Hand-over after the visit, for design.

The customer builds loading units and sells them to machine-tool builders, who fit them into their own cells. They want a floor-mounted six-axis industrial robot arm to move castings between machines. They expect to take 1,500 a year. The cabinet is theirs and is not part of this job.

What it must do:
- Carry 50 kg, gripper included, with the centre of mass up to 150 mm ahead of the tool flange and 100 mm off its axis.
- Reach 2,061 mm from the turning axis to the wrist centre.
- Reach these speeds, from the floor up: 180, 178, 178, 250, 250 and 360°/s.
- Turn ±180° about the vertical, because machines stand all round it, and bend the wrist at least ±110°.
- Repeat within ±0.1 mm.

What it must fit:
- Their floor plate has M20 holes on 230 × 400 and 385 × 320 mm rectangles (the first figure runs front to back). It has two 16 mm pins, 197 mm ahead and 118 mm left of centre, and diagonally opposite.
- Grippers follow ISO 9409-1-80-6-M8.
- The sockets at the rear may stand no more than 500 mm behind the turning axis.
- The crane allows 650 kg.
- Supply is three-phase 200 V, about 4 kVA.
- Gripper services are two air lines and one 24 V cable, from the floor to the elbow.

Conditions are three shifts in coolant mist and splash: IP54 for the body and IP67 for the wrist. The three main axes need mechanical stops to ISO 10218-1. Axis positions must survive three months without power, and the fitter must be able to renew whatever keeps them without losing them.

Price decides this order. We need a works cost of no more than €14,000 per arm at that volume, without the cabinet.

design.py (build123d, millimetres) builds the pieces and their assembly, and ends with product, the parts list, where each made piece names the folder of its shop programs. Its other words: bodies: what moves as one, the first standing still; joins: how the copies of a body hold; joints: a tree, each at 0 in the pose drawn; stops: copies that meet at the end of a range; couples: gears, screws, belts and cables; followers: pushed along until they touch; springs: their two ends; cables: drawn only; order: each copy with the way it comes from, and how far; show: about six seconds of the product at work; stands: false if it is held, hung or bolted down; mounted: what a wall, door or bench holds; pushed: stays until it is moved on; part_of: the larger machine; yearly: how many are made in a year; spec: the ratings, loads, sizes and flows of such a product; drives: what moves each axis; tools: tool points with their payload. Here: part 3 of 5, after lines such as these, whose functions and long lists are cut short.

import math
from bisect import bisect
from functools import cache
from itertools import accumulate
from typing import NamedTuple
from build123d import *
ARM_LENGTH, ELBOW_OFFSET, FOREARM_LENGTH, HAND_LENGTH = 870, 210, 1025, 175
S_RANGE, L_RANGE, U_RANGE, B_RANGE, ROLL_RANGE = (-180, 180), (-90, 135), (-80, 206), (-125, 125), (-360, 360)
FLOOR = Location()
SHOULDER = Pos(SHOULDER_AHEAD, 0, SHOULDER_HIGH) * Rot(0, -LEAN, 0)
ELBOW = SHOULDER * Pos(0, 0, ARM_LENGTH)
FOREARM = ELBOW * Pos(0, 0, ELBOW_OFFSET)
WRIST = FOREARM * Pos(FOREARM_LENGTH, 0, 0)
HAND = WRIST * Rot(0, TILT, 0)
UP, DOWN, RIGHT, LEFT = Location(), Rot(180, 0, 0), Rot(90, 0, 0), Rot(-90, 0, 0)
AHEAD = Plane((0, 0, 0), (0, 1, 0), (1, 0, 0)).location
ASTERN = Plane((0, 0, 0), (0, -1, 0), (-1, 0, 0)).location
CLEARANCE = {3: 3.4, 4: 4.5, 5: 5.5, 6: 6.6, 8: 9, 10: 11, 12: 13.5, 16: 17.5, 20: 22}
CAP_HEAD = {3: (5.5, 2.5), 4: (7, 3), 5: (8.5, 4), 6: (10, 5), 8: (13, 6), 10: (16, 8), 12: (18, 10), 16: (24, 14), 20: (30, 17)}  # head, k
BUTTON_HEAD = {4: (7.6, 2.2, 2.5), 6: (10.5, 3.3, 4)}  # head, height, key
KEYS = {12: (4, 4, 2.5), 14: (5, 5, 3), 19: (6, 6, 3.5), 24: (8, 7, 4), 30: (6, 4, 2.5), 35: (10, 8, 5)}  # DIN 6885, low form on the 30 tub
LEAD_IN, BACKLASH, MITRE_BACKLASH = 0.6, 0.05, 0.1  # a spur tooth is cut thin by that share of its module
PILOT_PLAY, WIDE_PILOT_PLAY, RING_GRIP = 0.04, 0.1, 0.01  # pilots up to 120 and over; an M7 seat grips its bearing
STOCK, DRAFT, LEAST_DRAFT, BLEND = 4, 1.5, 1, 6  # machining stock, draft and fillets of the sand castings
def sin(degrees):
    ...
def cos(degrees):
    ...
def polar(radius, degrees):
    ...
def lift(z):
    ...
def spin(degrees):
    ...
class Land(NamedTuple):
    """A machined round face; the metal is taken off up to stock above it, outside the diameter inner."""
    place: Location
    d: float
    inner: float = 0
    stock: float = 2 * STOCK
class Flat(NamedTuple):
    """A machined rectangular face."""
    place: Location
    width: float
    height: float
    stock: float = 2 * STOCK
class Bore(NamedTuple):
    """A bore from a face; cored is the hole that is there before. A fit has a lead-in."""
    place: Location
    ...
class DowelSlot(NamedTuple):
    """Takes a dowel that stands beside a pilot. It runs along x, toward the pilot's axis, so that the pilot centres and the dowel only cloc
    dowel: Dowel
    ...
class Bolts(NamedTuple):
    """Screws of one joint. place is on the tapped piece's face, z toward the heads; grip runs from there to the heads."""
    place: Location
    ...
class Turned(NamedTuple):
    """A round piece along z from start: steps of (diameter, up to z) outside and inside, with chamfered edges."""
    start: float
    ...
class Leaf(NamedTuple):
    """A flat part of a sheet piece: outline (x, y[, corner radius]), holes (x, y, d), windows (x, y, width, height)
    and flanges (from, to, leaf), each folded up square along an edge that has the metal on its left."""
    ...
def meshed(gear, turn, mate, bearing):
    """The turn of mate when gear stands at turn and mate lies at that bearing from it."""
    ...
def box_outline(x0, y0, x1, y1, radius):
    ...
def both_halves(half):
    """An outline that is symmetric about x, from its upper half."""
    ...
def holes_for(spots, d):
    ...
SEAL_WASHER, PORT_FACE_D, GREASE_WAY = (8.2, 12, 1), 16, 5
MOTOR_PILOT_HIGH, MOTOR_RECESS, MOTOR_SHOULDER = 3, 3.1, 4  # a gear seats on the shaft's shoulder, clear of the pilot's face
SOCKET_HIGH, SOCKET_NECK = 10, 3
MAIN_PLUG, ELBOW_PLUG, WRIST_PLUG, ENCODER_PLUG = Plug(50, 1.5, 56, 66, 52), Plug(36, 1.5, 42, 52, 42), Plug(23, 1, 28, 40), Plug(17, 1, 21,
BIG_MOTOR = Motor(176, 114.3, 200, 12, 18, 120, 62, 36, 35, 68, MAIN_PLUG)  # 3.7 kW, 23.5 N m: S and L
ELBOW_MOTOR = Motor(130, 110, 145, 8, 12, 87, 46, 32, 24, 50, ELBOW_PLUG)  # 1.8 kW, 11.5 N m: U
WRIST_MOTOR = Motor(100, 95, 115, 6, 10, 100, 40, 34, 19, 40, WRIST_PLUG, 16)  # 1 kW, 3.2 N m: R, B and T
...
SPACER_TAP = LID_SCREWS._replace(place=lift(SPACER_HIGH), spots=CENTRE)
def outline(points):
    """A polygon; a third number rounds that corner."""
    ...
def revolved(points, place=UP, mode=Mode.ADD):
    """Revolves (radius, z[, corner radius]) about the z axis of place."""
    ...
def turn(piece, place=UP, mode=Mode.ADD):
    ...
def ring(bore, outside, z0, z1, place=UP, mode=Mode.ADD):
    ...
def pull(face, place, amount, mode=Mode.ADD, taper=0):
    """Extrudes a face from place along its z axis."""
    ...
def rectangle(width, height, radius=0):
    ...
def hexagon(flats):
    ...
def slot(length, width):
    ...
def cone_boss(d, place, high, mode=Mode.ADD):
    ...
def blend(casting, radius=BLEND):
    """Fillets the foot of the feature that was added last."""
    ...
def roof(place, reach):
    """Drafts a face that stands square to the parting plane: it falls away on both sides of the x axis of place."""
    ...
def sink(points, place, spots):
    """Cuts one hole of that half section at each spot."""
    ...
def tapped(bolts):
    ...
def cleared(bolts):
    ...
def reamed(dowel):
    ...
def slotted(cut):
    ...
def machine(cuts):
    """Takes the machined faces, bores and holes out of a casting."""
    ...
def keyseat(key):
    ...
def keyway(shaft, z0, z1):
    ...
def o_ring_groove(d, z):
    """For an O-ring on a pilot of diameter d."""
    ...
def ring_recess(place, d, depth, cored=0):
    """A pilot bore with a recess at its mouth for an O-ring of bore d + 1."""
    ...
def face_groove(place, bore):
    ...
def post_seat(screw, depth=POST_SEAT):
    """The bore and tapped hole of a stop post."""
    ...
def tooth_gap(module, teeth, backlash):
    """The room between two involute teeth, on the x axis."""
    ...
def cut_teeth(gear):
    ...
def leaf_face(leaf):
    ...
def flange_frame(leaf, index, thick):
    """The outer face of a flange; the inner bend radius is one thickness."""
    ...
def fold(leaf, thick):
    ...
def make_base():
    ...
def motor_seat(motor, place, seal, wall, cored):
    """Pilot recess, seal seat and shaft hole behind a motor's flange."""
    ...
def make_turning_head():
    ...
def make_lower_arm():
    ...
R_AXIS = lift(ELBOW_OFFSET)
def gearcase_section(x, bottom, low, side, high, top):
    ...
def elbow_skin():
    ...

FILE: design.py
@cache
def elbow_room():
    with BuildPart() as room:
        revolved(U_ROOM, RIGHT)
        ring(0, 36, -U_MOTOR_FACE - 2 * STOCK, 20, RIGHT)
        loft([gearcase_section(*row) for row in GEAR_ROOM], ruled=True)
        ring(0, R_PILOT_D - 10, R_FACE - R_THICK - 6, R_COLLAR[-1][1] + 4, R_AXIS * AHEAD)
        pull(outline([(*p, 10) for p in BELLY_POCKET]), LEFT * Rot(180, 0, 0) * lift(32), -112)
    return room.part


GUARD_SCREWS = Bolts(GUARD * flange_frame(ELBOW_GUARD, 1, BRACKET_THICK), tuple(h[:2] for h in ELBOW_GUARD.flanges[1][2].holes), 6, 16, BRACKET_THICK, head="ISO7380")
WRIST_MOTORS = tuple(R_AXIS * motor for motor in (R_MOTOR, B_MOTOR, T_MOTOR))
ELBOW_CUTS = (Land(U_ON_ELBOW * lift(-U_MOUNT), 254, 188), Bore(U_ON_ELBOW * lift(-U_MOUNT), U_PILOT_D, 20, 198), U_CASE_BOLTS.on(U_ON_ELBOW),
              Land(U_STOP.place * lift(POST_SEAT), U_STOP_BOSS + 6), *post_seat(U_STOP),
              Flat(Pos(236, -SIDE_FACE, 171) * RIGHT, 64, 92), GUARD_SCREWS,
              Land(U_MOTOR * DOWN, U_MOTOR_LAND, 28), *motor_seat(ELBOW_MOTOR, U_MOTOR, U_SEAL, 24, 36), U_MOTOR_BOLTS.on(U_MOTOR),
              U_NIPPLE, Land(R_OUTLET.place, 24), R_OUTLET,
              Land(R_AXIS * R_REDUCER * lift(-R_MOUNT), R_CASE_D + 12, R_PILOT_D - 20, 10), Bore(R_AXIS * R_REDUCER * lift(-R_MOUNT), R_PILOT_D, 20, R_PILOT_D - 10), R_CASE_BOLTS.on(R_AXIS * R_REDUCER),
              Flat(Pos(WRIST_MOTOR_FACE, 0, ELBOW_OFFSET + 35) * ASTERN, 230, 230, 20),
              *(cut for motor in WRIST_MOTORS for cut in (Bore(motor * DOWN, WRIST_MOTOR.pilot, MOTOR_RECESS), Bore(motor * lift(MOTOR_RECESS) * DOWN, 58, 20, 0, False), WRIST_MOTOR_BOLTS.on(motor))),
              Flat(BOX_AT, 150, 116), SPACERS, ELBOW_EARTH, JUNCTION_SCREWS)
ELBOW_JIG_CUTS = (U_ZERO[0], R_ZERO[0])


def make_elbow_housing():
    with BuildPart() as piece:
        add(elbow_skin())
        add(elbow_room(), mode=Mode.SUBTRACT)
        machine(ELBOW_CUTS + ELBOW_JIG_CUTS)
    return piece.part


@cache
def forearm_skin():
    (rear_r, rear), (front_r, front) = FOREARM_SKIN[0], FOREARM_SKIN[-1]
    with BuildPart() as skin:
        flanks = [(r, x, 30 if k < 6 else 200) for k, (r, x) in enumerate(FOREARM_SKIN[1:-1])]
        revolved(((0, rear - 3), (rear_r, rear - 3), *flanks, (front_r, front + 3), (0, front + 3)), AHEAD)
        roof(AHEAD * lift(rear - 2) * DOWN, 80)
        roof(AHEAD * lift(front + 2), 80)
        for x, long, high in FOREARM_BOSSES:
            loft([Pos(x, 0, z) * rectangle(long + more, BOSS_WIDE + more / 2, 10 + more / 4) for z, more in ((high - 30, 28), (high - 2, 2), (high, -3))], ruled=True)
            blend(skin, 10)
    return skin.part


@cache
def forearm_room():
    with BuildPart() as room:
        (r0, _), (r1, _) = FOREARM_ROOM[0], FOREARM_ROOM[-1]
        revolved(((0, FOREARM_REAR - 12), (r0, FOREARM_REAR - 12), *FOREARM_ROOM[1:-1], (r1, FOREARM_FRONT + 16), (0, FOREARM_FRONT + 16)), AHEAD)
    return room.part


FOREARM_BACK, FOREARM_TIP = AHEAD * lift(FOREARM_REAR) * DOWN, AHEAD * lift(FOREARM_FRONT)
WRIST_ON_FOREARM, FOREARM_CORE = Pos(FOREARM_LENGTH, 0, 0), 2 * FOREARM_ROOM[0][0]
FOREARM_CUTS = (Land(FOREARM_BACK, 160, 30, 10), Bore(FOREARM_BACK, R_CARRIER_D, R_FACE - FOREARM_REAR, FOREARM_CORE), Bore(R_REDUCER * DOWN, SHAFT_SEAL[1], SHAFT_SEAL[2], FOREARM_CORE),
                R_CARRIER_BOLTS.on(R_REDUCER), DowelSlot(R_DOWEL.on(R_REDUCER)), R_WAY,
                Land(FOREARM_TIP * lift(NECK_SPIGOT), 100, 30, 9), Land(FOREARM_TIP, 104, NECK_BEARING[1] - PILOT_PLAY, NECK_SPIGOT),
                Bore(FOREARM_TIP * lift(NECK_SPIGOT), SHAFT_SEAL[1], SHAFT_SEAL[2] + 2, FOREARM_CORE), WRIST_BOLTS.on(WRIST_ON_FOREARM), *(dowel.on(WRIST_ON_FOREARM) for dowel in WRIST_DOWELS))
FOREARM_JIG_CUTS = (*FOREARM_TAPS, R_NIPPLE, R_ZERO[1])


def make_forearm():
    with BuildPart() as piece:
        add(forearm_skin())
        add(forearm_room(), mode=Mode.SUBTRACT)
        machine(FOREARM_CUTS + FOREARM_JIG_CUTS)
        cleared(FOREARM_DRAIN)
    return piece.part

@cache
def wrist_skin():
    r, near, far = HOUSING_D / 2, NEAR_SIDE + 3, FAR_SIDE + 3
    with BuildPart() as skin:
        revolved(((0, -near), (r - 0.5, -near), (r + 0.8, 0), (r - 0.5, far), (0, far)), LEFT)
        revolved(((0, -WRIST_JOINT - 5), (NECK_D / 2, -WRIST_JOINT - 5), (NECK_D / 2, -18), (0, -14)), AHEAD)
        roof(AHEAD * lift(-WRIST_JOINT - 4) * DOWN * spin(90), 50)
    return skin.part


@cache
def wrist_room():
    with BuildPart() as room:
        revolved(((0, -NEAR_SIDE - 6), (24, -NEAR_SIDE - 6), (24, 14), (13, 14), (13, FAR_SIDE + 6), (0, FAR_SIDE + 6)), LEFT)
        revolved(((0, -WRIST_JOINT - 9), (22, -WRIST_JOINT - 9), (22, -16), (0, -16)), AHEAD)
    return room.part


WRIST_BACK, WRIST_FAR = AHEAD * lift(-WRIST_JOINT) * DOWN, LEFT * lift(FAR_SIDE)
WRIST_CUTS = (Land(WRIST_BACK, 104, 36), *ring_recess(WRIST_BACK, NECK_BEARING[1], WRIST_JOINT - TUBE_MITRE.back, 44), Bore(AHEAD * lift(-TUBE_MITRE.back) * DOWN, 52, 36, 44, False),
              *(DowelSlot(dowel.other_side()) for dowel in WRIST_DOWELS), *WRIST_NOTCHES, Bore(B_OUTLET.place * lift(11), PORT_FACE_D, 11, 0, False), B_OUTLET,
              Land(B_REDUCER * DOWN, 110, 40), Bore(B_REDUCER * DOWN, CARRIER_PILOT_D, 5, 48), Bore(B_REDUCER * lift(5) * DOWN, GEAR_WELL_D, NEAR_SIDE + 13, 26, False),
              B_CARRIER_BOLTS.on(B_REDUCER), B_DOWEL.other_side().on(B_REDUCER),
              Land(WRIST_FAR, 110, 18, 12), face_groove(WRIST_FAR, TRUNNION_RING), Bore(WRIST_FAR, CARTRIDGE_D, 20, 26), TRUNNION_BOLTS.on(LEFT))


def make_wrist_housing():
    with BuildPart() as piece:
        add(wrist_skin())
        add(wrist_room(), mode=Mode.SUBTRACT)
        machine((*WRIST_CUTS, B_ZERO[0]))
        cleared(WRIST_BOLTS)
    return piece.part


def cheek_outline(half, less=0):
    """One cheek of the tilting body, less smaller all round."""
    face = outline(both_halves(half))
    return Face(face.outer_wire().offset_2d(-less)) if less else face


@cache
def tilt_skin():
    cup, nose, raw = CUP_D / 2, NOSE_D / 2, 3
    with BuildPart() as skin:
        revolved(((0, NOSE_BACK), (46, NOSE_BACK), (nose, 100, 20), (nose, NOSE_FACE + 6), (0, NOSE_FACE + 6)), AHEAD)
        roof(AHEAD * lift(NOSE_FACE + 5) * spin(90), 70)
        ring(0, 2 * NOSE_BACK + 2, -CHEEK, CHEEK, LEFT, Mode.SUBTRACT)
        for angle in B_RANGE:  # room for the forearm at each end of B
            ring(0, 2 * CHEEK - 0.4, 0, 200, Rot(0, 180 + angle, 0) * AHEAD, Mode.SUBTRACT)
        revolved(((0, CHEEK), (cup + 1.2, CHEEK), (cup, CUP_FACE + raw), (0, CUP_FACE + raw)), RIGHT)
        loft([RIGHT * lift(y) * cheek_outline(NEAR_CHEEK, less) for y, less in ((CHEEK, 0), (70, 1), (78, 9))], ruled=True)
        loft([LEFT * lift(y) * cheek_outline(GEAR_CHEEK, less) for y, less in ((CHEEK, -1), (GEAR_FACE + raw, 0))], ruled=True)
        cone_boss(SEAL_BOSS[0], LEFT * lift(CHEEK) * DOWN, CHEEK - SEAL_BOSS[1])
        cone_boss(IDLER_WASHER[1], LEFT * Pos(*IDLER_AT, CHEEK) * DOWN, CHEEK - SEAL_BOSS[1])  # it closes the idler's tapped hole
        cone_boss(CARTRIDGE_FLANGE_D + 13, CROSS_AXIS * lift(CHEEK) * DOWN, CHEEK - SEAL_BOSS[1])  # it backs the floor of the cartridge's well
    return skin.part


@cache
def tilt_room():
    with BuildPart() as room:
        revolved(((0, CHEEK - 1), (51, CHEEK - 1), (52, NEAR_SIDE + B_MOUNT + 3), (66, NEAR_SIDE + B_MOUNT + 3), (67, CUP_FACE + 4), (0, CUP_FACE + 4)), RIGHT)
        revolved(((0, SEAL_BOSS[1] - 1), (31, SEAL_BOSS[1] - 1), (31, TRUNNION_SEAL_AT + 3), (34, TRUNNION_SEAL_AT + 3), (35, GEAR_FACE + 4), (0, GEAR_FACE + 4)), LEFT)
        revolved(((0, CROSS_AT - 10), (13, CROSS_AT - 10), (13, 94), (23, 98), (23, 116), (42, 117), (42, NOSE_FACE + 8), (0, NOSE_FACE + 8)), AHEAD)
    return room.part


CUP_TOP, GEAR_TOP, NOSE_TOP = RIGHT * lift(CUP_FACE), LEFT * lift(GEAR_FACE), AHEAD * lift(NOSE_FACE)
GEAR_WELLS = (((0, 0), SUPPORT_BEARING[1] + 3), (IDLER_AT, TRANSFER.tip + 3.5), ((CROSS_AT, 0), CARTRIDGE_FLANGE_D + 1))
TILT_CUTS = (Land(CUP_TOP, CUP_D + 10, 124, 4), Bore(CUP_TOP, CUP_BORE, CUP_FACE - NEAR_SIDE - B_MOUNT, 102),
             Bore(B_REDUCER * lift(-B_MOUNT) * DOWN, B_PILOT_D, NEAR_SIDE + B_MOUNT - CHEEK, 102), B_CASE_BOLTS.on(B_REDUCER), B_COVER_SCREWS.on(CUP_TOP),
             Flat(GEAR_TOP * Pos(33, 0), 206, 144, 4), *(Bore(GEAR_TOP * Pos(*spot), d, GEAR_FACE - GEAR_FLOOR, 0 if spot[0] else 68, False) for spot, d in GEAR_WELLS),
             Bore(LEFT * lift(GEAR_FLOOR), SUPPORT_SEAT, GEAR_FLOOR - TRUNNION_SEAL_AT, 62), Bore(LEFT * lift(TRUNNION_SEAL_AT), TRUNNION_SEAL[0] + 4, 3.5, 62, False),
             Bore(CROSS_AXIS * lift(GEAR_FLOOR), CARTRIDGE_FLANGE_D + 1, GEAR_FLOOR - CARTRIDGE_SEAT, 0, False),
             Bore(CROSS_AXIS * lift(CARTRIDGE_SEAT), CARTRIDGE_D, CARTRIDGE_SEAT + 18), CARTRIDGE_BOLTS.on(CROSS_AXIS),
             Bore(LEFT * Pos(*IDLER_AT, GEAR_FLOOR), 10, 2.5), IDLER_SCREW, GEAR_COVER_SCREWS.on(GEAR_TOP),
             Land(NOSE_TOP, NOSE_D + 10), Bore(NOSE_TOP, T_PILOT_D, T_THICK - T_MOUNT + 0.5, 46), Bore(NOSE_TOP * lift(T_MOUNT - T_THICK - 0.5), 35, 22, 26, False), T_CASE_BOLTS.on(T_REDUCER))
TILT_JIG_CUTS = (T_NIPPLE, B_ZERO[1])


def make_tilting_body():
    with BuildPart() as piece:
        add(tilt_skin())
        add(tilt_room(), mode=Mode.SUBTRACT)
        machine(TILT_CUTS + TILT_JIG_CUTS)
    return piece.part


# ================================================================ turned and milled pieces
def make_motor_base():
    with BuildPart() as piece:
        pull(rectangle(BIG_MOTOR.side, BIG_MOTOR.side, MOTOR_BASE_CORNER), UP, MOTOR_BASE_THICK)
        ring(0, MOTOR_BASE_SPIGOT[0] - PILOT_PLAY, -MOTOR_BASE_SPIGOT[1], 0)
        machine((*MOTOR_BASE_BORES, S_OUTLET))
        tapped(MOTOR_BASE_TAPS)
        cleared(MOTOR_BASE_BOLTS)
    return piece.part


def make_cable_tube():
    with BuildPart() as piece:
        turn(CABLE_TUBE)
        o_ring_groove(*TUBE_GROOVE)
    return piece.part


def make_stop_post():
    with BuildPart() as piece:
        turn(STOP_POST)
    return piece.part


def make_s_wheel():
    with BuildPart() as piece:
        turn(S_WHEEL_BLANK)
        cut_teeth(S_WHEEL)
        cleared(S_WHEEL_BOLTS)
    return piece.part


def keyed_gear(blank, gear, shaft):
    with BuildPart() as piece:
        turn(blank)
        cut_teeth(gear)
        keyway(shaft, blank.start, blank.inside[0][1])
    return piece.part


def make_s_pinion():
    return keyed_gear(S_PINION_BLANK, S_PINION, BIG_MOTOR.shaft)


def make_r_pinion():
    return keyed_gear(pinion_blank(R_PINION), R_PINION, WRIST_MOTOR.shaft)


def make_b_pinion():
    return keyed_gear(pinion_blank(B_PINION), B_PINION, WRIST_MOTOR.shaft)


def make_t_pinion():
    return keyed_gear(pinion_blank(T_PINION), T_PINION, WRIST_MOTOR.shaft)


def make_b_wheel():
    return keyed_gear(B_WHEEL_BLANK, B_WHEEL, 30)


def make_t_wheel():
    return keyed_gear(T_WHEEL_BLANK, T_WHEEL, 12)


def make_transfer_gear():
    return keyed_gear(TRANSFER_BLANK, TRANSFER, 12)


def make_r_wheel():
    with BuildPart() as piece:
        turn(R_WHEEL_BLANK)
        cut_teeth(R_WHEEL)
        cleared(R_WHEEL_BOLTS)
    return piece.part


def make_idler_gear():
    with BuildPart() as piece:
        turn(IDLER_BLANK)
        ring(0, *IDLER_GROOVE, mode=Mode.SUBTRACT)
        cut_teeth(TRANSFER)
    return piece.part


def make_idler_stud():
    with BuildPart() as piece:
        turn(IDLER_STUD)
    return piece.part


def keyed_shaft(steps, keys, end_screws=()):
    with BuildPart() as piece:
        turn(steps)
        for key in keys:
            keyseat(key)
        for bolts in end_screws:
            tapped(bolts)
    return piece.part


def make_tube_shaft():
    return keyed_shaft(TUBE_SHAFT, TUBE_KEYS)


def make_inner_shaft():
    return keyed_shaft(INNER_SHAFT, INNER_KEYS, INNER_SCREWS)


def make_cross_shaft():
    return keyed_shaft(CROSS_SHAFT, CROSS_KEYS, CROSS_SCREWS)


def bolted_round(steps, bolts):
    with BuildPart() as piece:
        turn(steps)
        cleared(bolts)
    return piece.part


def make_trunnion():
    return bolted_round(TRUNNION, TRUNNION_BOLTS)


def make_bearing_cartridge():
    return bolted_round(CARTRIDGE, CARTRIDGE_BOLTS)


def make_wrist_cover():
    with BuildPart() as piece:
        turn(B_COVER)
        o_ring_groove(*COVER_GROOVE)
        cleared(B_COVER_SCREWS)
        machine((B_NIPPLE, COVER_OUTLET))
    return piece.part


def make_wrist_cap():
    with BuildPart() as piece:
        turn(WRIST_CAP)
        cleared(T_CASE_BOLTS)
        machine([T_ZERO[0]])
    return piece.part


def make_tool_flange():
    with BuildPart() as piece:
        turn(FLANGE)
        cleared(FLANGE_BOLTS)
        tapped(TOOL_TAPS)
        reamed(TOOL_DOWEL)
        slotted(FLANGE_SLOT)
        machine([T_ZERO[1]])
    return piece.part


# ================================================================ sheet pieces
MOTOR_BASE_TAPS = S_MOTOR_BOLTS.on(lift(MOTOR_BASE_THICK) * DOWN)
LOWER_CLAMP, UPPER_CLAMP = (Pos(*at, BRACKET_THICK) for at in (LOWER_CLAMP_AT, UPPER_CLAMP_AT))
HEAD_CLAMP = Pos(*HEAD_CLAMP_AT, BRACKET_THICK) * spin(90)
POST_CLAMP = flange_frame(HEAD_BRACKET, 1, BRACKET_THICK) * Pos(*POST_CLAMP_AT, BRACKET_THICK)
GUARD_CLAMP = Pos(*GUARD_CLAMP_AT, BRACKET_THICK)
HARNESS_CLAMP = flange_frame(HARNESS_BRACKET, 0, BRACKET_THICK) * Pos(SHELF_WIDE / 2, SHELF_CLAMP_AT) * DOWN
GEAR_COVER = Leaf(both_halves(GEAR_CHEEK), holes_for(GEAR_COVER_SCREWS.spots, CLEARANCE[4]))
GEAR_GASKET_LEAF = GEAR_COVER._replace(windows=((35, 0, 146, 58),))


def sheet(leaf, thick, taps=()):
    with BuildPart() as piece:
        fold(leaf, thick)
        for bolts in taps:
            tapped(bolts)
    return piece.part


def round_cover(diameter, bolts, *holes):
    with BuildSketch() as shape:
        Circle(diameter / 2)
        for x, y, d in holes_for(bolts.spots, CLEARANCE[bolts.size]) + holes:
            with Locations((x, y)):
                Circle(d / 2, mode=Mode.SUBTRACT)
    return shape.sketch.face()


def hub_cover(hub, *holes):
    return round_cover(hub.cover, hub.cover_screws, *holes)


def make_bottom_cover():
    with BuildPart() as piece:
        extrude(round_cover(BOTTOM_D, BOTTOM_SCREWS), COVER_THICK)
    return piece.part


def make_shoulder_cover():
    with BuildPart() as piece:
        extrude(hub_cover(LOWER_HUB, COVER_HOLE), COVER_THICK)
    return piece.part


def make_elbow_cover():
    with BuildPart() as piece:
        extrude(hub_cover(UPPER_HUB), COVER_THICK)
    return piece.part


def make_lower_clamp_plate():
    return sheet(LOWER_PLATE, BRACKET_THICK, [CLAMP_SCREWS.on(LOWER_CLAMP)])


def make_upper_clamp_plate():
    return sheet(UPPER_PLATE, BRACKET_THICK, [CLAMP_SCREWS.on(UPPER_CLAMP)])


def make_head_bracket():
    return sheet(HEAD_BRACKET, BRACKET_THICK, [CLAMP_SCREWS.on(HEAD_CLAMP), CLAMP_SCREWS.on(POST_CLAMP)])


def make_elbow_guard():
    return sheet(ELBOW_GUARD, BRACKET_THICK, [CLAMP_SCREWS.on(GUARD_CLAMP)])


def make_junction_tray():
    return sheet(TRAY, BOX_THICK)


def make_junction_lid():
    return sheet(BOX_LID, LID_THICK)


def make_junction_end():
    return sheet(BOX_END, BOX_THICK)


def make_lid_gasket():
    return sheet(LID_GASKET, FOAM)


def make_harness_bracket():
    return sheet(HARNESS_BRACKET, BRACKET_THICK, [CLAMP_SCREWS.on(HARNESS_CLAMP)])


def make_stop_lever():
    with BuildPart() as piece:
        fold(STOP_LEVER, LEVER_THICK)
        machine(TAIL_HOLES)
    return piece.part


def make_lever_spring():
    with BuildPart() as piece:
        ring(LEVER_SPRING.outer - 2 * LEVER_SPRING.wire, LEVER_SPRING.outer, 0, LEVER_SPRING.fitted)
    return piece.part


def make_rating_plate():
    return sheet(RATING_PLATE, RATING_PLATE_THICK)


def make_gear_cover():
    return sheet(GEAR_COVER, GEAR_COVER_THICK, [GEAR_NIPPLE, GEAR_OUTLET])


def make_gear_gasket():
    return sheet(GEAR_GASKET_LEAF, GEAR_GASKET)


def make_connector_panel():
    return sheet(PANEL_LEAF, PANEL_THICK, SOCKET_BOLTS)


def make_panel_gasket():
    return sheet(PANEL_GASKET_LEAF, PANEL_GASKET)


def make_battery_hatch():
    return sheet(HATCH_LEAF, PANEL_THICK)


def make_hatch_gasket():
    return sheet(HATCH_GASKET, PANEL_GASKET)


def make_battery_board():
    with BuildPart() as piece:
        extrude(leaf_face(Leaf(box_outline(-BOARD_SIZE[0] / 2, -BOARD_SIZE[1] / 2, BOARD_SIZE[0] / 2, BOARD_SIZE[1] / 2, 0), holes_for(BOARD_SPOTS, BOARD_HOLE))), BOARD_THICK)
    return piece.part


# ================================================================ bought units
def octagon(flats):
    return outline([(*polar(flats / 2 / cos(22.5), 22.5 + 45 * k), flats / 16) for k in range(8)])


def socket(place, plug):
    """The keyed socket for that plug."""
    ring(0, plug.d, -16, SOCKET_NECK, place)
    ring(plug.thread - 5, plug.thread, SOCKET_NECK, SOCKET_NECK + SOCKET_HIGH, place)
    pull(rectangle(2, 2), place * Pos(plug.thread / 2 - 3, 0, SOCKET_NECK), SOCKET_HIGH - 2)


def make_motor_stator(motor):
    with BuildPart() as piece:
        pull(rectangle(motor.side, motor.side, motor.screw + 2), UP, -motor.flange)
        pull(octagon(motor.side - 2), lift(-motor.flange), motor.flange - motor.stator)
        turn(Turned(-1, ((motor.pilot - PILOT_PLAY, MOTOR_PILOT_HIGH),)))
        ring(motor.o_ring, motor.o_ring + 2.8 * CORD, MOTOR_RECESS - FACE_GROOVE[1], MOTOR_PILOT_HIGH, mode=Mode.SUBTRACT)
        ring(0, motor.shaft + 6.1, -motor.stator, MOTOR_PILOT_HIGH, mode=Mode.SUBTRACT)
        ring(0, motor.side / 2 + 2, 11 - motor.stator, -motor.flange - 11, mode=Mode.SUBTRACT)
        cleared(motor.bolts(0))
    return piece.part


def make_motor_rotor(motor):
    disc_at, tail = -motor.stator - motor.brake / 2, -motor.stator - motor.brake - motor.encoder / 2
    with BuildPart() as piece:
        turn(Turned(tail, ((40, tail + 2), (10, disc_at - 2), (0.6 * motor.side, disc_at + 2), (motor.shaft + 6, 12 - motor.stator),
                           (motor.side / 2, -motor.flange - 12), (motor.shaft + 6, MOTOR_SHOULDER), (motor.shaft, motor.shaft_length))))
        keyseat(motor.key)
        tapped(motor.end_screw)
    return piece.part


def make_motor_brake(motor):
    disc_at = -motor.stator - motor.brake / 2
    with BuildPart() as piece:
        pull(octagon(motor.side - 4), lift(-motor.stator), -motor.brake)
        socket(motor.sockets[0], motor.plug)
        ring(0, motor.shaft + 8, -motor.stator - motor.brake, -motor.stator, mode=Mode.SUBTRACT)
        ring(0, 0.6 * motor.side + 2, disc_at - 2.3, disc_at + 2.3, mode=Mode.SUBTRACT)
    return piece.part


def make_motor_encoder(motor):
    front = -motor.stator - motor.brake
    with BuildPart() as piece:
        pull(octagon(motor.side - 16), lift(front), -motor.encoder)
        chamfer(piece.faces().sort_by(Axis.Z)[0].edges(), 3)
        socket(motor.sockets[1], ENCODER_PLUG)
        ring(0, 0.55 * motor.side, front - motor.encoder + 5, front, mode=Mode.SUBTRACT)
    return piece.part


def make_motor_plug(plug):
    r, thread = plug.d / 2, plug.thread / 2
    with BuildPart() as piece:
        revolved(((thread, 0), (r, 0), (r, 16), (0.8 * r, 19), (0.8 * r if plug.elbow else 0.6 * r, plug.high, 3), (0, plug.high), (0, SOCKET_HIGH), (thread, SOCKET_HIGH)))
        if plug.elbow:
            revolved(((0, -plug.elbow), (0.66 * r, -plug.elbow), (0.66 * r, -8), (0.5 * r, 0), (0, 0)), plug.outlet)
    return piece.part


def make_reducer_part(steps, cuts=(), holes=(), dowel=None, grooves=(), key=None):
    """Case, carrier or input of a bought reducer."""
    with BuildPart() as piece:
        turn(steps)
        machine(cuts)
        for bolts in holes:
            cleared(bolts)
        if dowel:
            reamed(dowel.other_side() if dowel.place.z_axis.direction.Z * (steps.start + steps.end) > 0 else dowel)
        for joint in grooves:
            o_ring_groove(*GROOVES[joint])
        if key:
            keyseat(key)
    return piece.part


def carrier_way(way, reducer_at, thick):
    """Goes on from a casting's grease way through the reducer's carrier."""
    return way._replace(place=reducer_at.inverse() * way.place * DOWN, depth=thick)


def make_input_gear(steps, motor):
    with BuildPart() as piece:
        turn(steps)
        keyway(motor.shaft, steps.start, motor.shaft_length)
    return piece.part

def make_mitre_gear(gear, set_screw=None):
    r, tooth, half = gear.module * gear.teeth / 2, gear.module * sin(45), gear.hub / 2
    toe = 1 - gear.face * sin(45) / r
    with BuildPart() as piece:
        rim = ((2 * toe * r - gear.toe, gear.toe), (toe * (r + tooth), toe * (r - tooth)), (r + tooth, r - tooth), (half, 2 * r - half), (half, gear.back - 1), (half - 1, gear.back))
        if set_screw:
            revolved(((13, gear.toe), *rim, (gear.bore / 2, gear.back), (gear.bore / 2, SEAT_FROM - 0.5), (13, SEAT_FROM - 0.5)))
            keyway(gear.bore, SEAT_FROM, gear.back)
            ring(0, 4, gear.bore / 2 - 2, half + 1, lift(set_screw) * RIGHT, Mode.SUBTRACT)
        else:
            revolved(((gear.bore / 2, gear.toe), *rim, (gear.bore / 2, gear.back)))
            keyway(gear.bore, gear.toe - 1, gear.back)
        heel = (Plane((0, 0, 2 * r), (1, 0, -1), (1, 0, 1)) * tooth_gap(gear.module, gear.teeth / sin(45), MITRE_BACKLASH)).outer_wire()
        gap = Solid.make_loft([heel.transform_geometry(Matrix([[k, 0, 0, 0], [0, k, 0, 0], [0, 0, k, 0]])) for k in (toe - 0.02, 1.02)], True)
        add([spin(360 * (k + 0.5) / gear.teeth) * gap for k in range(gear.teeth)], mode=Mode.SUBTRACT)
    return piece.part


def make_inner_ring(bearing):
    bore, outside, wide = bearing
    with BuildPart() as piece:
        ring(bore, bore + 0.32 * (outside - bore), 0, wide)
    return piece.part


def make_outer_ring(bearing):
    """With the balls and seals, as one body."""
    bore, outside, wide = bearing
    with BuildPart() as piece:
        ring(outside - 0.3 * (outside - bore), outside, 0, wide)
        ring(bore + 0.32 * (outside - bore) + 0.06, outside - 1, 0.3, wide - 0.3)
    return piece.part


def make_washer(bore, outside, thick):
    with BuildPart() as piece:
        ring(bore, outside, 0, thick)
    return piece.part


def make_circlip(bore, outside, thick):
    with BuildPart() as piece:
        ring(bore, outside, 0, thick)
        pull(rectangle(outside - bore, 4), Pos(-(bore + outside) / 4, 0), thick, Mode.SUBTRACT)
    return piece.part


def make_spring_pin():
    (d, long), (neck, wide, high) = SPRING_PIN, PIN_NECK
    with BuildPart() as piece:
        turn(Turned(0, ((d, high - wide / 2), (neck, high + wide / 2), (d, long)), edge=0.3))
    return piece.part


def make_lip_seal(bore, outside, wide):
    lip, r = bore / 2 - 0.2, outside / 2
    with BuildPart() as piece:
        revolved(((lip + 1.5, 0), (r, 0), (r, wide), (r - 1.6, wide), (r - 1.6, 2), (lip + 3, 2), (lip + 2.2, wide - 1), (lip, wide - 1.5), (lip, wide - 2.5)))
    return piece.part


def make_o_ring(bore):
    with BuildPart() as piece:
        Torus((bore + CORD) / 2, CORD / 2)
    return piece.part


def make_key(key):
    with BuildPart() as piece:
        extrude((rectangle if key.square else slot)(key.length, KEYS[key.shaft][0]), KEYS[key.shaft][1])
    return piece.part


def make_dowel(dowel):
    with BuildPart() as piece:
        turn(Turned(0, ((dowel.d, dowel.length),), edge=0.6))
    return piece.part


def shank(d, length):
    return ((0, -length), (d / 2 - 0.5, -length), (d / 2, 0.5 - length), (d / 2, 0))


def make_cap_screw(d, length):
    head, key = CAP_HEAD[d]
    with BuildPart() as piece:
        revolved(shank(d, length) + ((head / 2, 0), (head / 2, 0.9 * d), (head / 2 - 0.1 * d, d), (0, d)))
        pull(hexagon(key), lift(d), -0.55 * d, Mode.SUBTRACT)
    return piece.part


def make_button_screw(d, length):
    head, high, key = BUTTON_HEAD[d]
    with BuildPart() as piece:
        revolved(shank(d, length) + ((head / 2, 0), (head / 2, 0.4 * high, 0.3 * high), (0.65 * key, high), (0, high)))
        pull(hexagon(key), lift(high), -0.6 * high, Mode.SUBTRACT)
    return piece.part


def make_set_screw(d, length):
    with BuildPart() as piece:
        revolved(shank(d, length) + ((0, 0),))
        pull(hexagon(d / 2), UP, -d / 2, Mode.SUBTRACT)
    return piece.part


def make_grease_nipple(port):
    with BuildPart() as piece:
        revolved(shank(port.size, port.length) + ((2.4, 7), (3.25, 9, 1), (2, 11.5), (0, 11.5)))
        pull(hexagon(port.size + 1), UP, 4)
    return piece.part


def make_stud_buffer():
    stud = PAD_STUDS[0]
    with BuildPart() as piece:
        revolved(shank(stud.size, stud.length) + ((PAD_D / 2, 0), (PAD_D / 2, PAD_THICK, 3), (0, PAD_THICK)))
    return piece.part


def make_spacer():
    with BuildPart() as piece:
        pull(hexagon(10), UP, SPACER_HIGH)
        revolved(shank(SPACERS.size, SPACERS.length) + ((0, 0),))
        tapped(SPACER_TAP)
    return piece.part


def make_clamp_half():
    with BuildPart() as piece:
        pull(rectangle(CLAMP_WIDE, CLAMP_LONG, 6), UP, CLAMP_HALF)
        ring(0, CLAMP_BORE, -CLAMP_LONG, CLAMP_LONG, lift(CLAMP_HALF) * RIGHT, Mode.SUBTRACT)
        cleared(CLAMP_SCREWS)
    return piece.part


def make_clamp_cover():
    return sheet(Leaf(box_outline(-CLAMP_WIDE / 2, -CLAMP_LONG / 2, CLAMP_WIDE / 2, CLAMP_LONG / 2, 6), holes_for(CLAMP_SPOTS, CLEARANCE[6])), CLAMP_PLATE)


def make_grommet(hole, wall, bore):
    """Sits in a hole of a wall that runs from z = 0 to wall."""
    with BuildPart() as piece:
        turn(Turned(-3, ((hole + 5, 0), (hole, wall), (hole + 2, wall + 2)), ((bore, wall + 2),), 0.4))
    return piece.part


def with_ways(insert, ways):
    """A rubber insert with a slit hole (x, y, diameter) for each cable; the slits are left out"""
    with BuildPart() as piece:
        add(insert)
        for x, y, d in ways:
            ring(0, d, -200, 200, Pos(x, y), Mode.SUBTRACT)
    return piece.part


def make_harness_insert():
    with BuildPart() as insert:
        turn(INSERT)
    return with_ways(insert.part, RISERS.values())


def make_stopper():
    with BuildPart() as piece:
        turn(STOPPER)
    return piece.part


def make_lead_grommet():
    return with_ways(make_grommet(GROMMET_D, BOX_THICK, 0), [lead for leads in LEADS.values() for lead in leads])


def make_harness_bush():
    (flange, high), r = BUSH_FLANGE, DECK_BORE / 2 + 0.03
    with BuildPart() as piece:
        revolved(((r, 0), (r, 24), (BUSH_BORE / 2, 24), (BUSH_BORE / 2, -high, high), (flange / 2, -high, 2), (flange / 2, 0)))
    return piece.part


def make_plug_block():
    (long, wide, high), (foot, thick) = JUNCTION, JUNCTION_FOOT
    with BuildPart() as piece:
        pull(rectangle(long, wide, 3), Pos(-long / 2, 0), high)
        pull(rectangle(2 * foot, wide - 12, 3), UP, thick)
        cleared(JUNCTION_SCREWS._replace(place=UP))
    return piece.part


def make_earth_lug():
    with BuildPart() as piece:
        ring(6.4, 12, 0, EARTH_LUG)
        pull(rectangle(6, 5), Pos(7, 0), EARTH_LUG)
        ring(0, 5, 8, 16, lift(2.6) * AHEAD)
    return piece.part


def make_battery_clip():
    wide, long, high = BATTERY_SIZE
    with BuildPart() as piece:
        pull(rectangle(wide + 5, long - 10, 1), UP, -CLIP_FLOOR - high + 4)
        pull(rectangle(wide, long), lift(-CLIP_FLOOR), -high, Mode.SUBTRACT)
        tapped(BATTERY_SCREWS._replace(place=UP))
    return piece.part


def make_panel_socket(size, bolts):
    _, _, long, pitch = size
    with BuildPart() as piece:
        pull(rectangle(SOCKET_SCREWS_APART + SOCKET_RIM, pitch + SOCKET_RIM, 5), UP, SOCKET_FLANGE)
        pull(rectangle(SOCKET_WINDOW + 7, long + 9, 5), UP, 28)
        pull(rectangle(SOCKET_WINDOW - 2, long - 2, 3), UP, -SOCKET_BACK)
        pull(rectangle(SOCKET_WINDOW, long + 2, 3), lift(28), -12, Mode.SUBTRACT)
        sink(((0, 0), (1, 0), (1, -8), (0, -8)), lift(16), [(x, y) for x in (-10, 0, 10) for y in range(10 - long // 2, long // 2 - 5, 13)])
        for end in (UP, spin(180)):  # locking stirrups; their grips lie beyond the flange's screws
            pivot, grip = long / 2 - 14, pitch / 2 + 13
            cheek = outline(((pivot - 6, 6, 4), (pivot + 8, 6, 4), (grip, 24, 2), (grip, 34, 2), (pivot - 6, 34, 4)))
            ring(0, 6, 1 - STIRRUP_WIDE / 2, STIRRUP_WIDE / 2 - 1, end * Pos(0, pivot, 12) * AHEAD)
            for side in (1, -1):
                pull(cheek, end * AHEAD * lift(side * STIRRUP_WIDE / 2), -side * STIRRUP_THICK)
            pull(rectangle(STIRRUP_WIDE - STIRRUP_THICK, 4), end * Pos(0, grip - 3, 26), 6)
        cleared(bolts._replace(place=UP))
    return piece.part


def make_socket_gasket(size, bolts):
    _, _, long, pitch = size
    x, y = (SOCKET_SCREWS_APART + SOCKET_RIM) / 2, (pitch + SOCKET_RIM) / 2
    return sheet(Leaf(box_outline(-x, -y, x, y, 5), holes_for(bolts.spots, CLEARANCE[bolts.size]), ((0, 0, SOCKET_WINDOW, long),)), PANEL_GASKET)


def make_bulkhead(bore, passage=0):
    """A user socket or an air port with an M16 x 1.5 neck."""
    with BuildPart() as piece:
        pull(hexagon(22), UP, 6)
        ring(0, 20, 6, 18)
        ring(0, BULKHEAD_D, -BULKHEAD_NECK, 0)
        ring(0, bore, 8, 18, mode=Mode.SUBTRACT)
        if passage:
            ring(0, passage, -BULKHEAD_NECK, 8, mode=Mode.SUBTRACT)
    return piece.part


def make_bulkhead_nut():
    with BuildPart() as piece:
        pull(hexagon(24), UP, 8)
        ring(0, BULKHEAD_D, 0, 8, mode=Mode.SUBTRACT)
    return piece.part


def make_battery_pack():
    with BuildPart() as piece:
        pull(rectangle(*BATTERY_SIZE[:2], 3), UP, -BATTERY_SIZE[2])
    return piece.part


def make_battery_header():
    with BuildPart() as piece:
        pull(rectangle(*HEADER[:2], 0.5), UP, HEADER[2])
    return piece.part


def make_standoff():
    return make_washer(3, *STANDOFF)


# ================================================================ where the pieces stand
S_DRIVE = S_MOTOR * spin(S_PINION_TURN)
L_CASE_AT, L_CARRIER_AT = L_ON_HEAD, SHOULDER * L_ON_ARM
U_CASE_AT, U_CARRIER_AT, U_MOTOR_AT = ELBOW * U_ON_ELBOW, SHOULDER * U_ON_ARM, ELBOW * U_MOTOR
R_AT, B_CARRIER_AT, B_CASE_AT, T_AT = FOREARM * R_REDUCER, WRIST * B_REDUCER, HAND * B_REDUCER, HAND * T_REDUCER
R_MOTOR_AT, B_MOTOR_AT, T_MOTOR_AT = (FOREARM * motor for motor in (R_MOTOR, B_MOTOR, T_MOTOR))
ALONG = FOREARM * AHEAD
TUBE, INNER = ALONG * spin(TUBE_TURN), ALONG * spin(INNER_TURN)
R_DRIVE, B_DRIVE, T_DRIVE = (ALONG * Pos((AHEAD.inverse() * motor).position) * spin(meshed(wheel, at, pinion, bearing)) for motor, wheel, at, pinion, bearing in (
    (R_MOTOR, R_WHEEL, 0, R_PINION, R_BEARING), (B_MOTOR, B_WHEEL, TUBE_TURN, B_PINION, B_BEARING), (T_MOTOR, T_WHEEL, INNER_TURN, T_PINION, T_BEARING)))
APEX = lift(FOREARM_LENGTH) * DOWN
AXIS_SHAFT, CROSS, IDLER = HAND * LEFT * spin(AXIS_TURN), HAND * CROSS_AXIS * spin(CROSS_TURN), HAND * LEFT * Pos(*IDLER_AT) * spin(IDLER_TURN)
GEAR_COVER_AT = HAND * GEAR_TOP * lift(GEAR_GASKET * GASKET_SQUEEZE)
S_WHEEL_AT, HEAD_BRACKET_AT = S_REDUCER * lift(S_WHEEL_SEAT), lift(PAD_HIGH)
MOTORS = {"S": (BIG_MOTOR, S_MOTOR), "L": (BIG_MOTOR, L_MOTOR), "U": (ELBOW_MOTOR, U_MOTOR_AT), "R": (WRIST_MOTOR, R_MOTOR_AT), "B": (WRIST_MOTOR, B_MOTOR_AT), "T": (WRIST_MOTOR, T_MOTOR_AT)}
PLUG_TURNS = {"S": 120, "L": 90, "U": -90}  # how the elbow plugs are set
POWER_PLUGS = {axis: place * motor.sockets[0] * lift(SOCKET_NECK) * spin(PLUG_TURNS.get(axis, 0)) for axis, (motor, place) in MOTORS.items()}
ENCODER_PLUGS = {axis: place * motor.sockets[1] * lift(SOCKET_NECK) for axis, (motor, place) in MOTORS.items()}
CLAMPS = (("head", HEAD_BRACKET_AT * POST_CLAMP), ("head", HEAD_BRACKET_AT * HEAD_CLAMP), ("arm", SHOULDER * PLATE_FACE * LOWER_CLAMP),
          ("arm", SHOULDER * PLATE_FACE * UPPER_CLAMP), ("elbow", ELBOW * GUARD * GUARD_CLAMP), ("base", HARNESS_AT * HARNESS_CLAMP))
HARNESS_GRIP = Pos((HARNESS_AT * HARNESS_CLAMP * lift(CLAMP_AXIS)).position - LOOP[-1].position) * LOOP[-1]
SADDLE_CAP = SADDLE_SCREWS.place * lift(CLAMP_HALF)
SPRINGS = [LEVER_AT * pin * lift(PIN_NECK[2]) * side * lift(SPRING_PIN[0] / 2) for pin, side in zip(TAIL_PINS, (LEFT, RIGHT))]
POWER_SOCKET_AT, UPPER_SOCKET_AT, ENCODER_SOCKET_AT = (PANEL * Pos(*size[:2], PANEL_THICK + SQUEEZED) for size in PANEL_SOCKETS)
BULKHEADS = ([(PANEL * Pos(*spot, PANEL_THICK + SQUEEZED), PANEL_THICK + SQUEEZED) for spot in PANEL_USER_SPOTS]
             + [(ELBOW * BOX_AT * flange_frame(TRAY, 1, BOX_THICK) * Pos(*spot) * DOWN * lift(SQUEEZED), BOX_THICK + SQUEEZED) for spot in USER_SPOTS])
GROMMETS = [ELBOW * end * Pos(0, GROMMET_HIGH, BOX_THICK) * Rot(0, 180, 0) for end in BOX_ENDS]
GROOVES = {"S": (S_PILOT_D, S_MOUNT + 7), "L": (L_PILOT_D, -L_MOUNT - 7), "U": (U_PILOT_D, -U_MOUNT - 7), "R": (R_PILOT_D, -R_MOUNT - 7), "B": (B_PILOT_D, 7 - B_MOUNT), "T": (T_PILOT_D, -T_MOUNT - 7),
           "S carrier": (S_CARRIER_D, 4), "R carrier": (R_CARRIER_D, -3.3), "Cap": (T_SEAL[1], -15), "Tube": TUBE_GROOVE, "Cover": COVER_GROOVE}
FACE_RINGS = {"Bottom": (BOTTOM_RING, BOTTOM), "Motor base": (MOTOR_BASE_SPIGOT[0] + 1, MOTOR_BASE), "Neck": (NECK_BEARING[1] + 1, WRIST * WRIST_BACK),  # bore, and the face that it is sunk in
              "B carrier": (B_FACE_RING, B_CARRIER_AT), "Trunnion": (TRUNNION_RING, WRIST * WRIST_FAR)}
DRAIN_STOPPER_AT = FOREARM * FOREARM_DRAIN.place * lift(FOREARM_DRAIN.grip)
STOP_PLACES = (S_STOP.place, ELBOW * U_STOP.place)
LUGS = (BASE_EARTH.place, ELBOW * ELBOW_EARTH.place * lift(BOX_THICK))
B_INPUT_SCREW, T_INPUT_SCREW = end_screw(lift(B_INPUT.end)), end_screw(lift(T_INPUT.start) * DOWN)
R_INPUT_TAPS, S_INPUT_TAPS = R_WHEEL_BOLTS.on(lift(-R_FACE)), S_WHEEL_BOLTS.on(lift(S_WHEEL_SEAT))

# Every screwed joint: the body that carries it, and its screws in the pose of the product.
# Screws of reducers are class 12.9; they and all screws on shafts are set with thread locker.
FASTENINGS = {
    "anchors": ("base", ANCHORS),
    "bottom": ("base", BOTTOM_SCREWS),
    "panel": ("base", PANEL_SCREWS),
    "base earth": ("base", BASE_EARTH),
    "power socket": ("base", SOCKET_BOLTS[0].on(PANEL)),
    "upper socket": ("base", SOCKET_BOLTS[1].on(PANEL)),
    "encoder socket": ("base", SOCKET_BOLTS[2].on(PANEL)),
    "harness bracket": ("base", HARNESS_SCREWS.on(HARNESS_AT)),
    "lever pivot": ("base", LEVER_PIVOT),
    "S nipple": ("base", S_NIPPLE),
    "hatch": ("base", HATCH_SCREWS),
    "board": ("base", BOARD_SCREWS),
    "battery": ("base", BATTERY_SCREWS.on(HATCH)),
    "S carrier": ("base", S_CARRIER_BOLTS.on(S_REDUCER)),
    "S wheel": ("S wheel", S_WHEEL_BOLTS.on(S_WHEEL_AT)),
    "S case": ("head", S_CASE_BOLTS.on(S_REDUCER)),
    "motor base": ("head", MOTOR_BASE_BOLTS.on(MOTOR_BASE)),
    "S motor": ("head", S_MOTOR_BOLTS.on(S_MOTOR)),
    "S pinion": ("S rotor", BIG_MOTOR.end_screw.on(S_DRIVE)),
    "L case": ("head", L_CASE_BOLTS.on(L_CASE_AT)),
    "L motor": ("head", L_MOTOR_BOLTS.on(L_MOTOR)),
    "L input": ("L rotor", L_INPUT_SCREW.on(L_MOTOR)),
    "S stop": ("head", S_STOP),
    "head bracket": ("head", HEAD_BRACKET_SCREWS),
    "saddle": ("head", SADDLE_SCREWS),
    "S outlet": ("head", S_OUTLET.on(MOTOR_BASE)),
    "L nipple": ("head", L_NIPPLE),
    "L outlet": ("arm", L_OUTLET.on(L_CARRIER_AT)),
    "U outlet": ("arm", U_OUTLET.on(U_CARRIER_AT)),
    "L carrier": ("arm", L_CARRIER_BOLTS.on(L_CARRIER_AT)),
    "U carrier": ("arm", U_CARRIER_BOLTS.on(U_CARRIER_AT)),
    "shoulder cover": ("arm", LOWER_HUB.cover_screws.on(SHOULDER * LOWER_HUB.face)),
    "elbow cover": ("arm", UPPER_HUB.cover_screws.on(SHOULDER * UPPER_HUB.face)),
    "lower plate": ("arm", LOWER_PLATE_SCREWS.on(SHOULDER)),
    "upper plate": ("arm", UPPER_PLATE_SCREWS.on(SHOULDER)),
    "U case": ("elbow", U_CASE_BOLTS.on(U_CASE_AT)),
    "U motor": ("elbow", U_MOTOR_BOLTS.on(U_MOTOR_AT)),
    "U input": ("U rotor", U_INPUT_SCREW.on(U_MOTOR_AT)),
    "U stop": ("elbow", U_STOP.on(ELBOW)),
    "R case": ("elbow", R_CASE_BOLTS.on(R_AT)),
    **{f"{axis} motor": ("elbow", WRIST_MOTOR_BOLTS.on(MOTORS[axis][1])) for axis in "RBT"},
    **{f"{axis} pinion": (f"{axis} rotor", WRIST_MOTOR.end_screw.on(drive)) for axis, drive in zip("RBT", (R_DRIVE, B_DRIVE, T_DRIVE))},
    "U nipple": ("elbow", U_NIPPLE.on(ELBOW)),
    "R outlet": ("elbow", R_OUTLET.on(ELBOW)),
    "guard": ("elbow", GUARD_SCREWS.on(ELBOW)),
    "spacers": ("elbow", SPACERS.on(ELBOW)),
    "elbow earth": ("elbow", ELBOW_EARTH.on(ELBOW)),
    "lid": ("elbow", LID_SCREWS.on(ELBOW)),
    "junction": ("elbow", JUNCTION_SCREWS.on(ELBOW)),
    **{f"clamp {k}": (body, CLAMP_SCREWS.on(place)) for k, (body, place) in enumerate(CLAMPS)},
    "R wheel": ("R wheel", R_WHEEL_BOLTS.on(ALONG)),
    "R carrier": ("forearm", R_CARRIER_BOLTS.on(R_AT)),
    "wrist": ("forearm", WRIST_BOLTS.on(WRIST)),
    "R nipple": ("forearm", R_NIPPLE.on(FOREARM)),
    "B outlet": ("forearm", B_OUTLET.on(WRIST)),
    "B carrier": ("forearm", B_CARRIER_BOLTS.on(B_CARRIER_AT)),
    "trunnion": ("forearm", TRUNNION_BOLTS.on(WRIST * LEFT)),
    "B case": ("hand", B_CASE_BOLTS.on(B_CASE_AT)),
    "wrist cover": ("hand", B_COVER_SCREWS.on(HAND * CUP_TOP)),
    "cartridge": ("hand", CARTRIDGE_BOLTS.on(HAND * CROSS_AXIS)),
    "idler": ("hand", IDLER_SCREW.on(HAND)),
    "gear cover": ("hand", GEAR_COVER_SCREWS.on(HAND * GEAR_TOP)),
    "gear nipple": ("hand", GEAR_NIPPLE.on(GEAR_COVER_AT)),
    "gear outlet": ("hand", GEAR_OUTLET.on(GEAR_COVER_AT)),
    "B nipple": ("hand", B_NIPPLE.on(HAND * CUP_TOP)),
    "cover outlet": ("hand", COVER_OUTLET.on(HAND * CUP_TOP)),
    "T nipple": ("hand", T_NIPPLE.on(HAND)),
    "T outlet": ("flange", T_OUTLET.on(T_AT)),
    "T case": ("hand", T_CASE_BOLTS.on(T_AT)),
    "flange": ("flange", FLANGE_BOLTS.on(T_AT)),
    "T wheel": ("inner shaft", INNER_SCREWS[0].on(INNER)),
    "inner mitre": ("inner shaft", INNER_SCREWS[1].on(INNER)),
    "axis mitre": ("axis shaft", CROSS_SCREWS[0].on(AXIS_SHAFT)),
    "axis gear": ("axis shaft", CROSS_SCREWS[1].on(AXIS_SHAFT)),
    "cross mitre": ("cross shaft", CROSS_SCREWS[0].on(CROSS)),
    "cross gear": ("cross shaft", CROSS_SCREWS[1].on(CROSS)),
    "B input": ("B input", B_INPUT_SCREW.on(B_CARRIER_AT)),
    "T input": ("T input", T_INPUT_SCREW.on(T_AT)),
}
PLUGGED = [joint for joint in FASTENINGS if joint.endswith("outlet")]
SHAFT_ENDS = ("T wheel", "inner mitre", "axis mitre", "axis gear", "cross mitre", "cross gear", "B input", "T input")


def screw_places(name):
    return [bolts.place * Pos(x, y, bolts.grip) for _, bolts in FASTENINGS.values() if bolts.name == name for x, y in bolts.spots]


def cap_screws(d, length):
    screw = make_cap_screw(d, length)
    return [place * screw for place in screw_places(f"ISO4762 M{d}x{length}")]


def button_screws(d, length):
    screw = make_button_screw(d, length)
    return [place * screw for place in screw_places(f"ISO7380 M{d}x{length}")]

def copies(piece, *places):
    return [place * piece for place in places]


def on_pilot(axis, place):
    d, z = GROOVES[axis]
    return place * lift(z) * make_o_ring(d - 1.6 * CORD)


def in_face(joint):
    bore, face = FACE_RINGS[joint]
    return face * lift(-FACE_GROOVE[1] / 2) * make_o_ring(bore)


def on_motor(axis):
    return MOTORS[axis][1] * lift(MOTOR_RECESS - FACE_GROOVE[1] / 2)


def set_in(dowel, frame):
    return frame * dowel.place * lift(-dowel.length / 2)


if __name__ == "__main__":
    wrist_motors, wrist_drives = (R_MOTOR_AT, B_MOTOR_AT, T_MOTOR_AT), (R_DRIVE, B_DRIVE, T_DRIVE)
    far_bearing = lift(GEAR_FLOOR - SMALL_BEARING[2])
    small_bearings = (INNER * lift(TUBE_REAR), INNER * lift(TUBE_FRONT - SMALL_BEARING[2]), AXIS_SHAFT * lift(SEAT_FROM), AXIS_SHAFT * far_bearing, CROSS * lift(SEAT_FROM), CROSS * far_bearing)
    neck_bearings = (TUBE * lift(NECK_BEARING_AT), TUBE * lift(NECK_BEARING_AT + NECK_BEARING[2]))
    assembly = Compound(children=[
        FLOOR * make_base(),  # Base-1
        FLOOR * make_turning_head(),  # Turning head-1
        SHOULDER * make_lower_arm(),  # Lower arm-1
        ELBOW * make_elbow_housing(),  # Elbow housing-1
        FOREARM * make_forearm(),  # Forearm-1
        WRIST * make_wrist_housing(),  # Wrist housing-1
        HAND * make_tilting_body(),  # Tilting body-1
        T_AT * make_tool_flange(),  # Tool flange-1
        BOTTOM * make_bottom_cover(),  # Bottom cover-1
        SHOULDER * LOWER_HUB.face * make_shoulder_cover(),  # Shoulder cover-1
        SHOULDER * UPPER_HUB.face * make_elbow_cover(),  # Elbow cover-1
        HAND * CUP_TOP * make_wrist_cover(),  # Wrist cover-1
        T_AT * make_wrist_cap(),  # Wrist cap-1
        GEAR_COVER_AT * make_gear_cover(),  # Gear cover-1
        GEAR_COVER_AT * lift(-GEAR_GASKET * (1 + GASKET_SQUEEZE) / 2) * make_gear_gasket(),  # Gear gasket-1
        PANEL * make_connector_panel(),  # Connector panel-1
        PANEL * SEATED * make_panel_gasket(),  # Panel gasket-1
        HATCH * make_battery_hatch(),  # Battery hatch-1
        HATCH * SEATED * make_hatch_gasket(),  # Hatch gasket-1
        BOARD * make_battery_board(),  # Battery board-1
        HEAD_BRACKET_AT * make_head_bracket(),  # Head bracket-1
        SHOULDER * PLATE_FACE * make_lower_clamp_plate(),  # Lower clamp plate-1
        SHOULDER * PLATE_FACE * make_upper_clamp_plate(),  # Upper clamp plate-1
        ELBOW * GUARD * make_elbow_guard(),  # Elbow guard-1
        ELBOW * BOX_AT * make_junction_tray(),  # Junction tray-1
        *copies(make_junction_end(), *[ELBOW * end for end in BOX_ENDS]),  # Junction end
        ELBOW * LID * make_junction_lid(),  # Junction lid-1
        ELBOW * LID * lift(-FOAM) * make_lid_gasket(),  # Lid gasket-1
        HARNESS_AT * make_harness_bracket(),  # Harness bracket-1
        RATING_PLATE_AT * make_rating_plate(),  # Rating plate-1
        LEVER_AT * make_stop_lever(),  # Stop lever-1
        *copies(make_lever_spring(), *SPRINGS),  # Lever spring
        S_REDUCER * make_cable_tube(),  # Cable tube-1
        *copies(make_stop_post(), *STOP_PLACES, LEVER_PIVOT.place),  # Stop post
        MOTOR_BASE * make_motor_base(),  # Motor base-1
        S_WHEEL_AT * make_s_wheel(),  # S wheel-1
        S_DRIVE * make_s_pinion(),  # S pinion-1
        ALONG * make_r_wheel(),  # R wheel-1
        TUBE * make_b_wheel(),  # B wheel-1
        INNER * make_t_wheel(),  # T wheel-1
        R_DRIVE * make_r_pinion(),  # R pinion-1
        B_DRIVE * make_b_pinion(),  # B pinion-1
        T_DRIVE * make_t_pinion(),  # T pinion-1
        TUBE * make_tube_shaft(),  # Tube shaft-1
        INNER * make_inner_shaft(),  # Inner shaft-1
        *copies(make_cross_shaft(), AXIS_SHAFT, CROSS),  # Cross shaft
        *copies(make_transfer_gear(), AXIS_SHAFT, CROSS),  # Transfer gear
        IDLER * make_idler_gear(),  # Idler gear-1
        IDLER * make_idler_stud(),  # Idler stud-1
        WRIST * LEFT * make_trunnion(),  # Trunnion-1
        HAND * CROSS_AXIS * make_bearing_cartridge(),  # Bearing cartridge-1

        *copies(make_motor_stator(BIG_MOTOR), S_MOTOR, L_MOTOR),  # Main motor stator
        *copies(make_motor_rotor(BIG_MOTOR), S_DRIVE, L_MOTOR),  # Main motor rotor
        *copies(make_motor_brake(BIG_MOTOR), S_MOTOR, L_MOTOR),  # Main motor brake
        *copies(make_motor_encoder(BIG_MOTOR), S_MOTOR, L_MOTOR),  # Main motor encoder
        U_MOTOR_AT * make_motor_stator(ELBOW_MOTOR),  # Elbow motor stator-1
        U_MOTOR_AT * make_motor_rotor(ELBOW_MOTOR),  # Elbow motor rotor-1
        U_MOTOR_AT * make_motor_brake(ELBOW_MOTOR),  # Elbow motor brake-1
        U_MOTOR_AT * make_motor_encoder(ELBOW_MOTOR),  # Elbow motor encoder-1
        *copies(make_motor_stator(WRIST_MOTOR), *wrist_motors),  # Wrist motor stator
        *copies(make_motor_rotor(WRIST_MOTOR), *wrist_drives),  # Wrist motor rotor
        *copies(make_motor_brake(WRIST_MOTOR), *wrist_motors),  # Wrist motor brake
        *copies(make_motor_encoder(WRIST_MOTOR), *wrist_motors),  # Wrist motor encoder
        *copies(make_motor_plug(MAIN_PLUG), POWER_PLUGS["S"], POWER_PLUGS["L"]),  # Main motor plug
        POWER_PLUGS["U"] * make_motor_plug(ELBOW_PLUG),  # Elbow motor plug-1
        *copies(make_motor_plug(WRIST_PLUG), *[POWER_PLUGS[axis] for axis in "RBT"]),  # Motor plug
        *copies(make_motor_plug(ENCODER_PLUG), *ENCODER_PLUGS.values()),  # Encoder plug
        S_REDUCER * make_reducer_part(S_CARRIER, cuts=[carrier_way(S_WAY, S_REDUCER, S_THICK)], holes=[S_CARRIER_BOLTS], dowel=S_DOWEL, grooves=["S carrier"]),  # S reducer carrier-1
        S_REDUCER * make_reducer_part(S_CASE, cuts=[S_CASE_BOLTS], grooves=["S"]),  # S reducer case-1
        S_REDUCER * make_reducer_part(S_INPUT, cuts=[S_INPUT_TAPS]),  # S reducer input-1
        L_CARRIER_AT * make_reducer_part(L_CARRIER, cuts=[L_CARRIER_BOLTS, L_OUTLET], dowel=L_DOWEL),  # L reducer carrier-1
        L_CASE_AT * make_reducer_part(L_CASE, holes=[L_CASE_BOLTS], grooves=["L"]),  # L reducer case-1
        L_MOTOR * make_input_gear(L_INPUT, BIG_MOTOR),  # L reducer input-1
        U_CARRIER_AT * make_reducer_part(U_CARRIER, cuts=[U_CARRIER_BOLTS, U_OUTLET], dowel=U_DOWEL),  # U reducer carrier-1
        U_CASE_AT * make_reducer_part(U_CASE, holes=[U_CASE_BOLTS], grooves=["U"]),  # U reducer case-1
        U_MOTOR_AT * make_input_gear(U_INPUT, ELBOW_MOTOR),  # U reducer input-1
        R_AT * make_reducer_part(R_CARRIER, cuts=[carrier_way(R_WAY, R_REDUCER, R_THICK)], holes=[R_CARRIER_BOLTS], dowel=R_DOWEL, grooves=["R carrier"]),  # R reducer carrier-1
        R_AT * make_reducer_part(R_CASE, holes=[R_CASE_BOLTS], grooves=["R"]),  # R reducer case-1
        R_AT * make_reducer_part(R_INPUT, cuts=[R_INPUT_TAPS]),  # R reducer input-1
        B_CARRIER_AT * make_reducer_part(B_CARRIER, cuts=[face_groove(UP, B_FACE_RING)], holes=[B_CARRIER_BOLTS], dowel=B_DOWEL),  # B reducer carrier-1
        B_CASE_AT * make_reducer_part(B_CASE, holes=[B_CASE_BOLTS, B_CASE_ACCESS], grooves=["B"]),  # B reducer case-1
        B_CARRIER_AT * make_reducer_part(B_INPUT, cuts=[B_INPUT_SCREW], key=B_INPUT_KEY),  # B reducer input-1
        T_AT * make_reducer_part(T_CARRIER, cuts=[FLANGE_BOLTS, T_OUTLET], dowel=FLANGE_DOWEL),  # T reducer carrier-1
        T_AT * make_reducer_part(T_CASE, holes=[T_CASE_BOLTS._replace(sunk=0)], grooves=["T", "Cap"]),  # T reducer case-1
        T_AT * make_reducer_part(T_INPUT, cuts=[T_INPUT_SCREW], key=T_INPUT_KEY),  # T reducer input-1
        TUBE * APEX * make_mitre_gear(TUBE_MITRE, MITRE_SET_SCREW),  # Tube mitre gear-1
        WRIST * RIGHT * make_mitre_gear(INPUT_MITRE),  # Input mitre gear-1
        *copies(make_mitre_gear(SMALL_MITRE), INNER * APEX, AXIS_SHAFT, CROSS, HAND * AHEAD * lift(CROSS_AT)),  # Small mitre gear
        *copies(make_inner_ring(SMALL_BEARING), *small_bearings),  # 6901 inner ring
        *copies(make_outer_ring(SMALL_BEARING), *small_bearings),  # 6901 outer ring
        *copies(make_inner_ring(NECK_BEARING), *neck_bearings),  # 6006 inner ring
        *copies(make_outer_ring(NECK_BEARING), *neck_bearings),  # 6006 outer ring
        TUBE * lift(TUBE_BEARING_AT) * make_inner_ring(TUBE_BEARING),  # 6806 inner ring-1
        TUBE * lift(TUBE_BEARING_AT) * make_outer_ring(TUBE_BEARING),  # 6806 outer ring-1
        IDLER * lift(IDLER_BEARING_AT) * make_inner_ring(IDLER_BEARING),  # 6000 inner ring-1
        IDLER * lift(IDLER_BEARING_AT) * make_outer_ring(IDLER_BEARING),  # 6000 outer ring-1
        HAND * LEFT * lift(CHEEK) * make_inner_ring(SUPPORT_BEARING),  # 6812 inner ring-1
        HAND * LEFT * lift(CHEEK) * make_outer_ring(SUPPORT_BEARING),  # 6812 outer ring-1
        INNER * lift(STEADY_AT) * make_inner_ring(STEADY_BEARING),  # 6702 inner ring-1
        INNER * lift(STEADY_AT) * make_outer_ring(STEADY_BEARING),  # 6702 outer ring-1
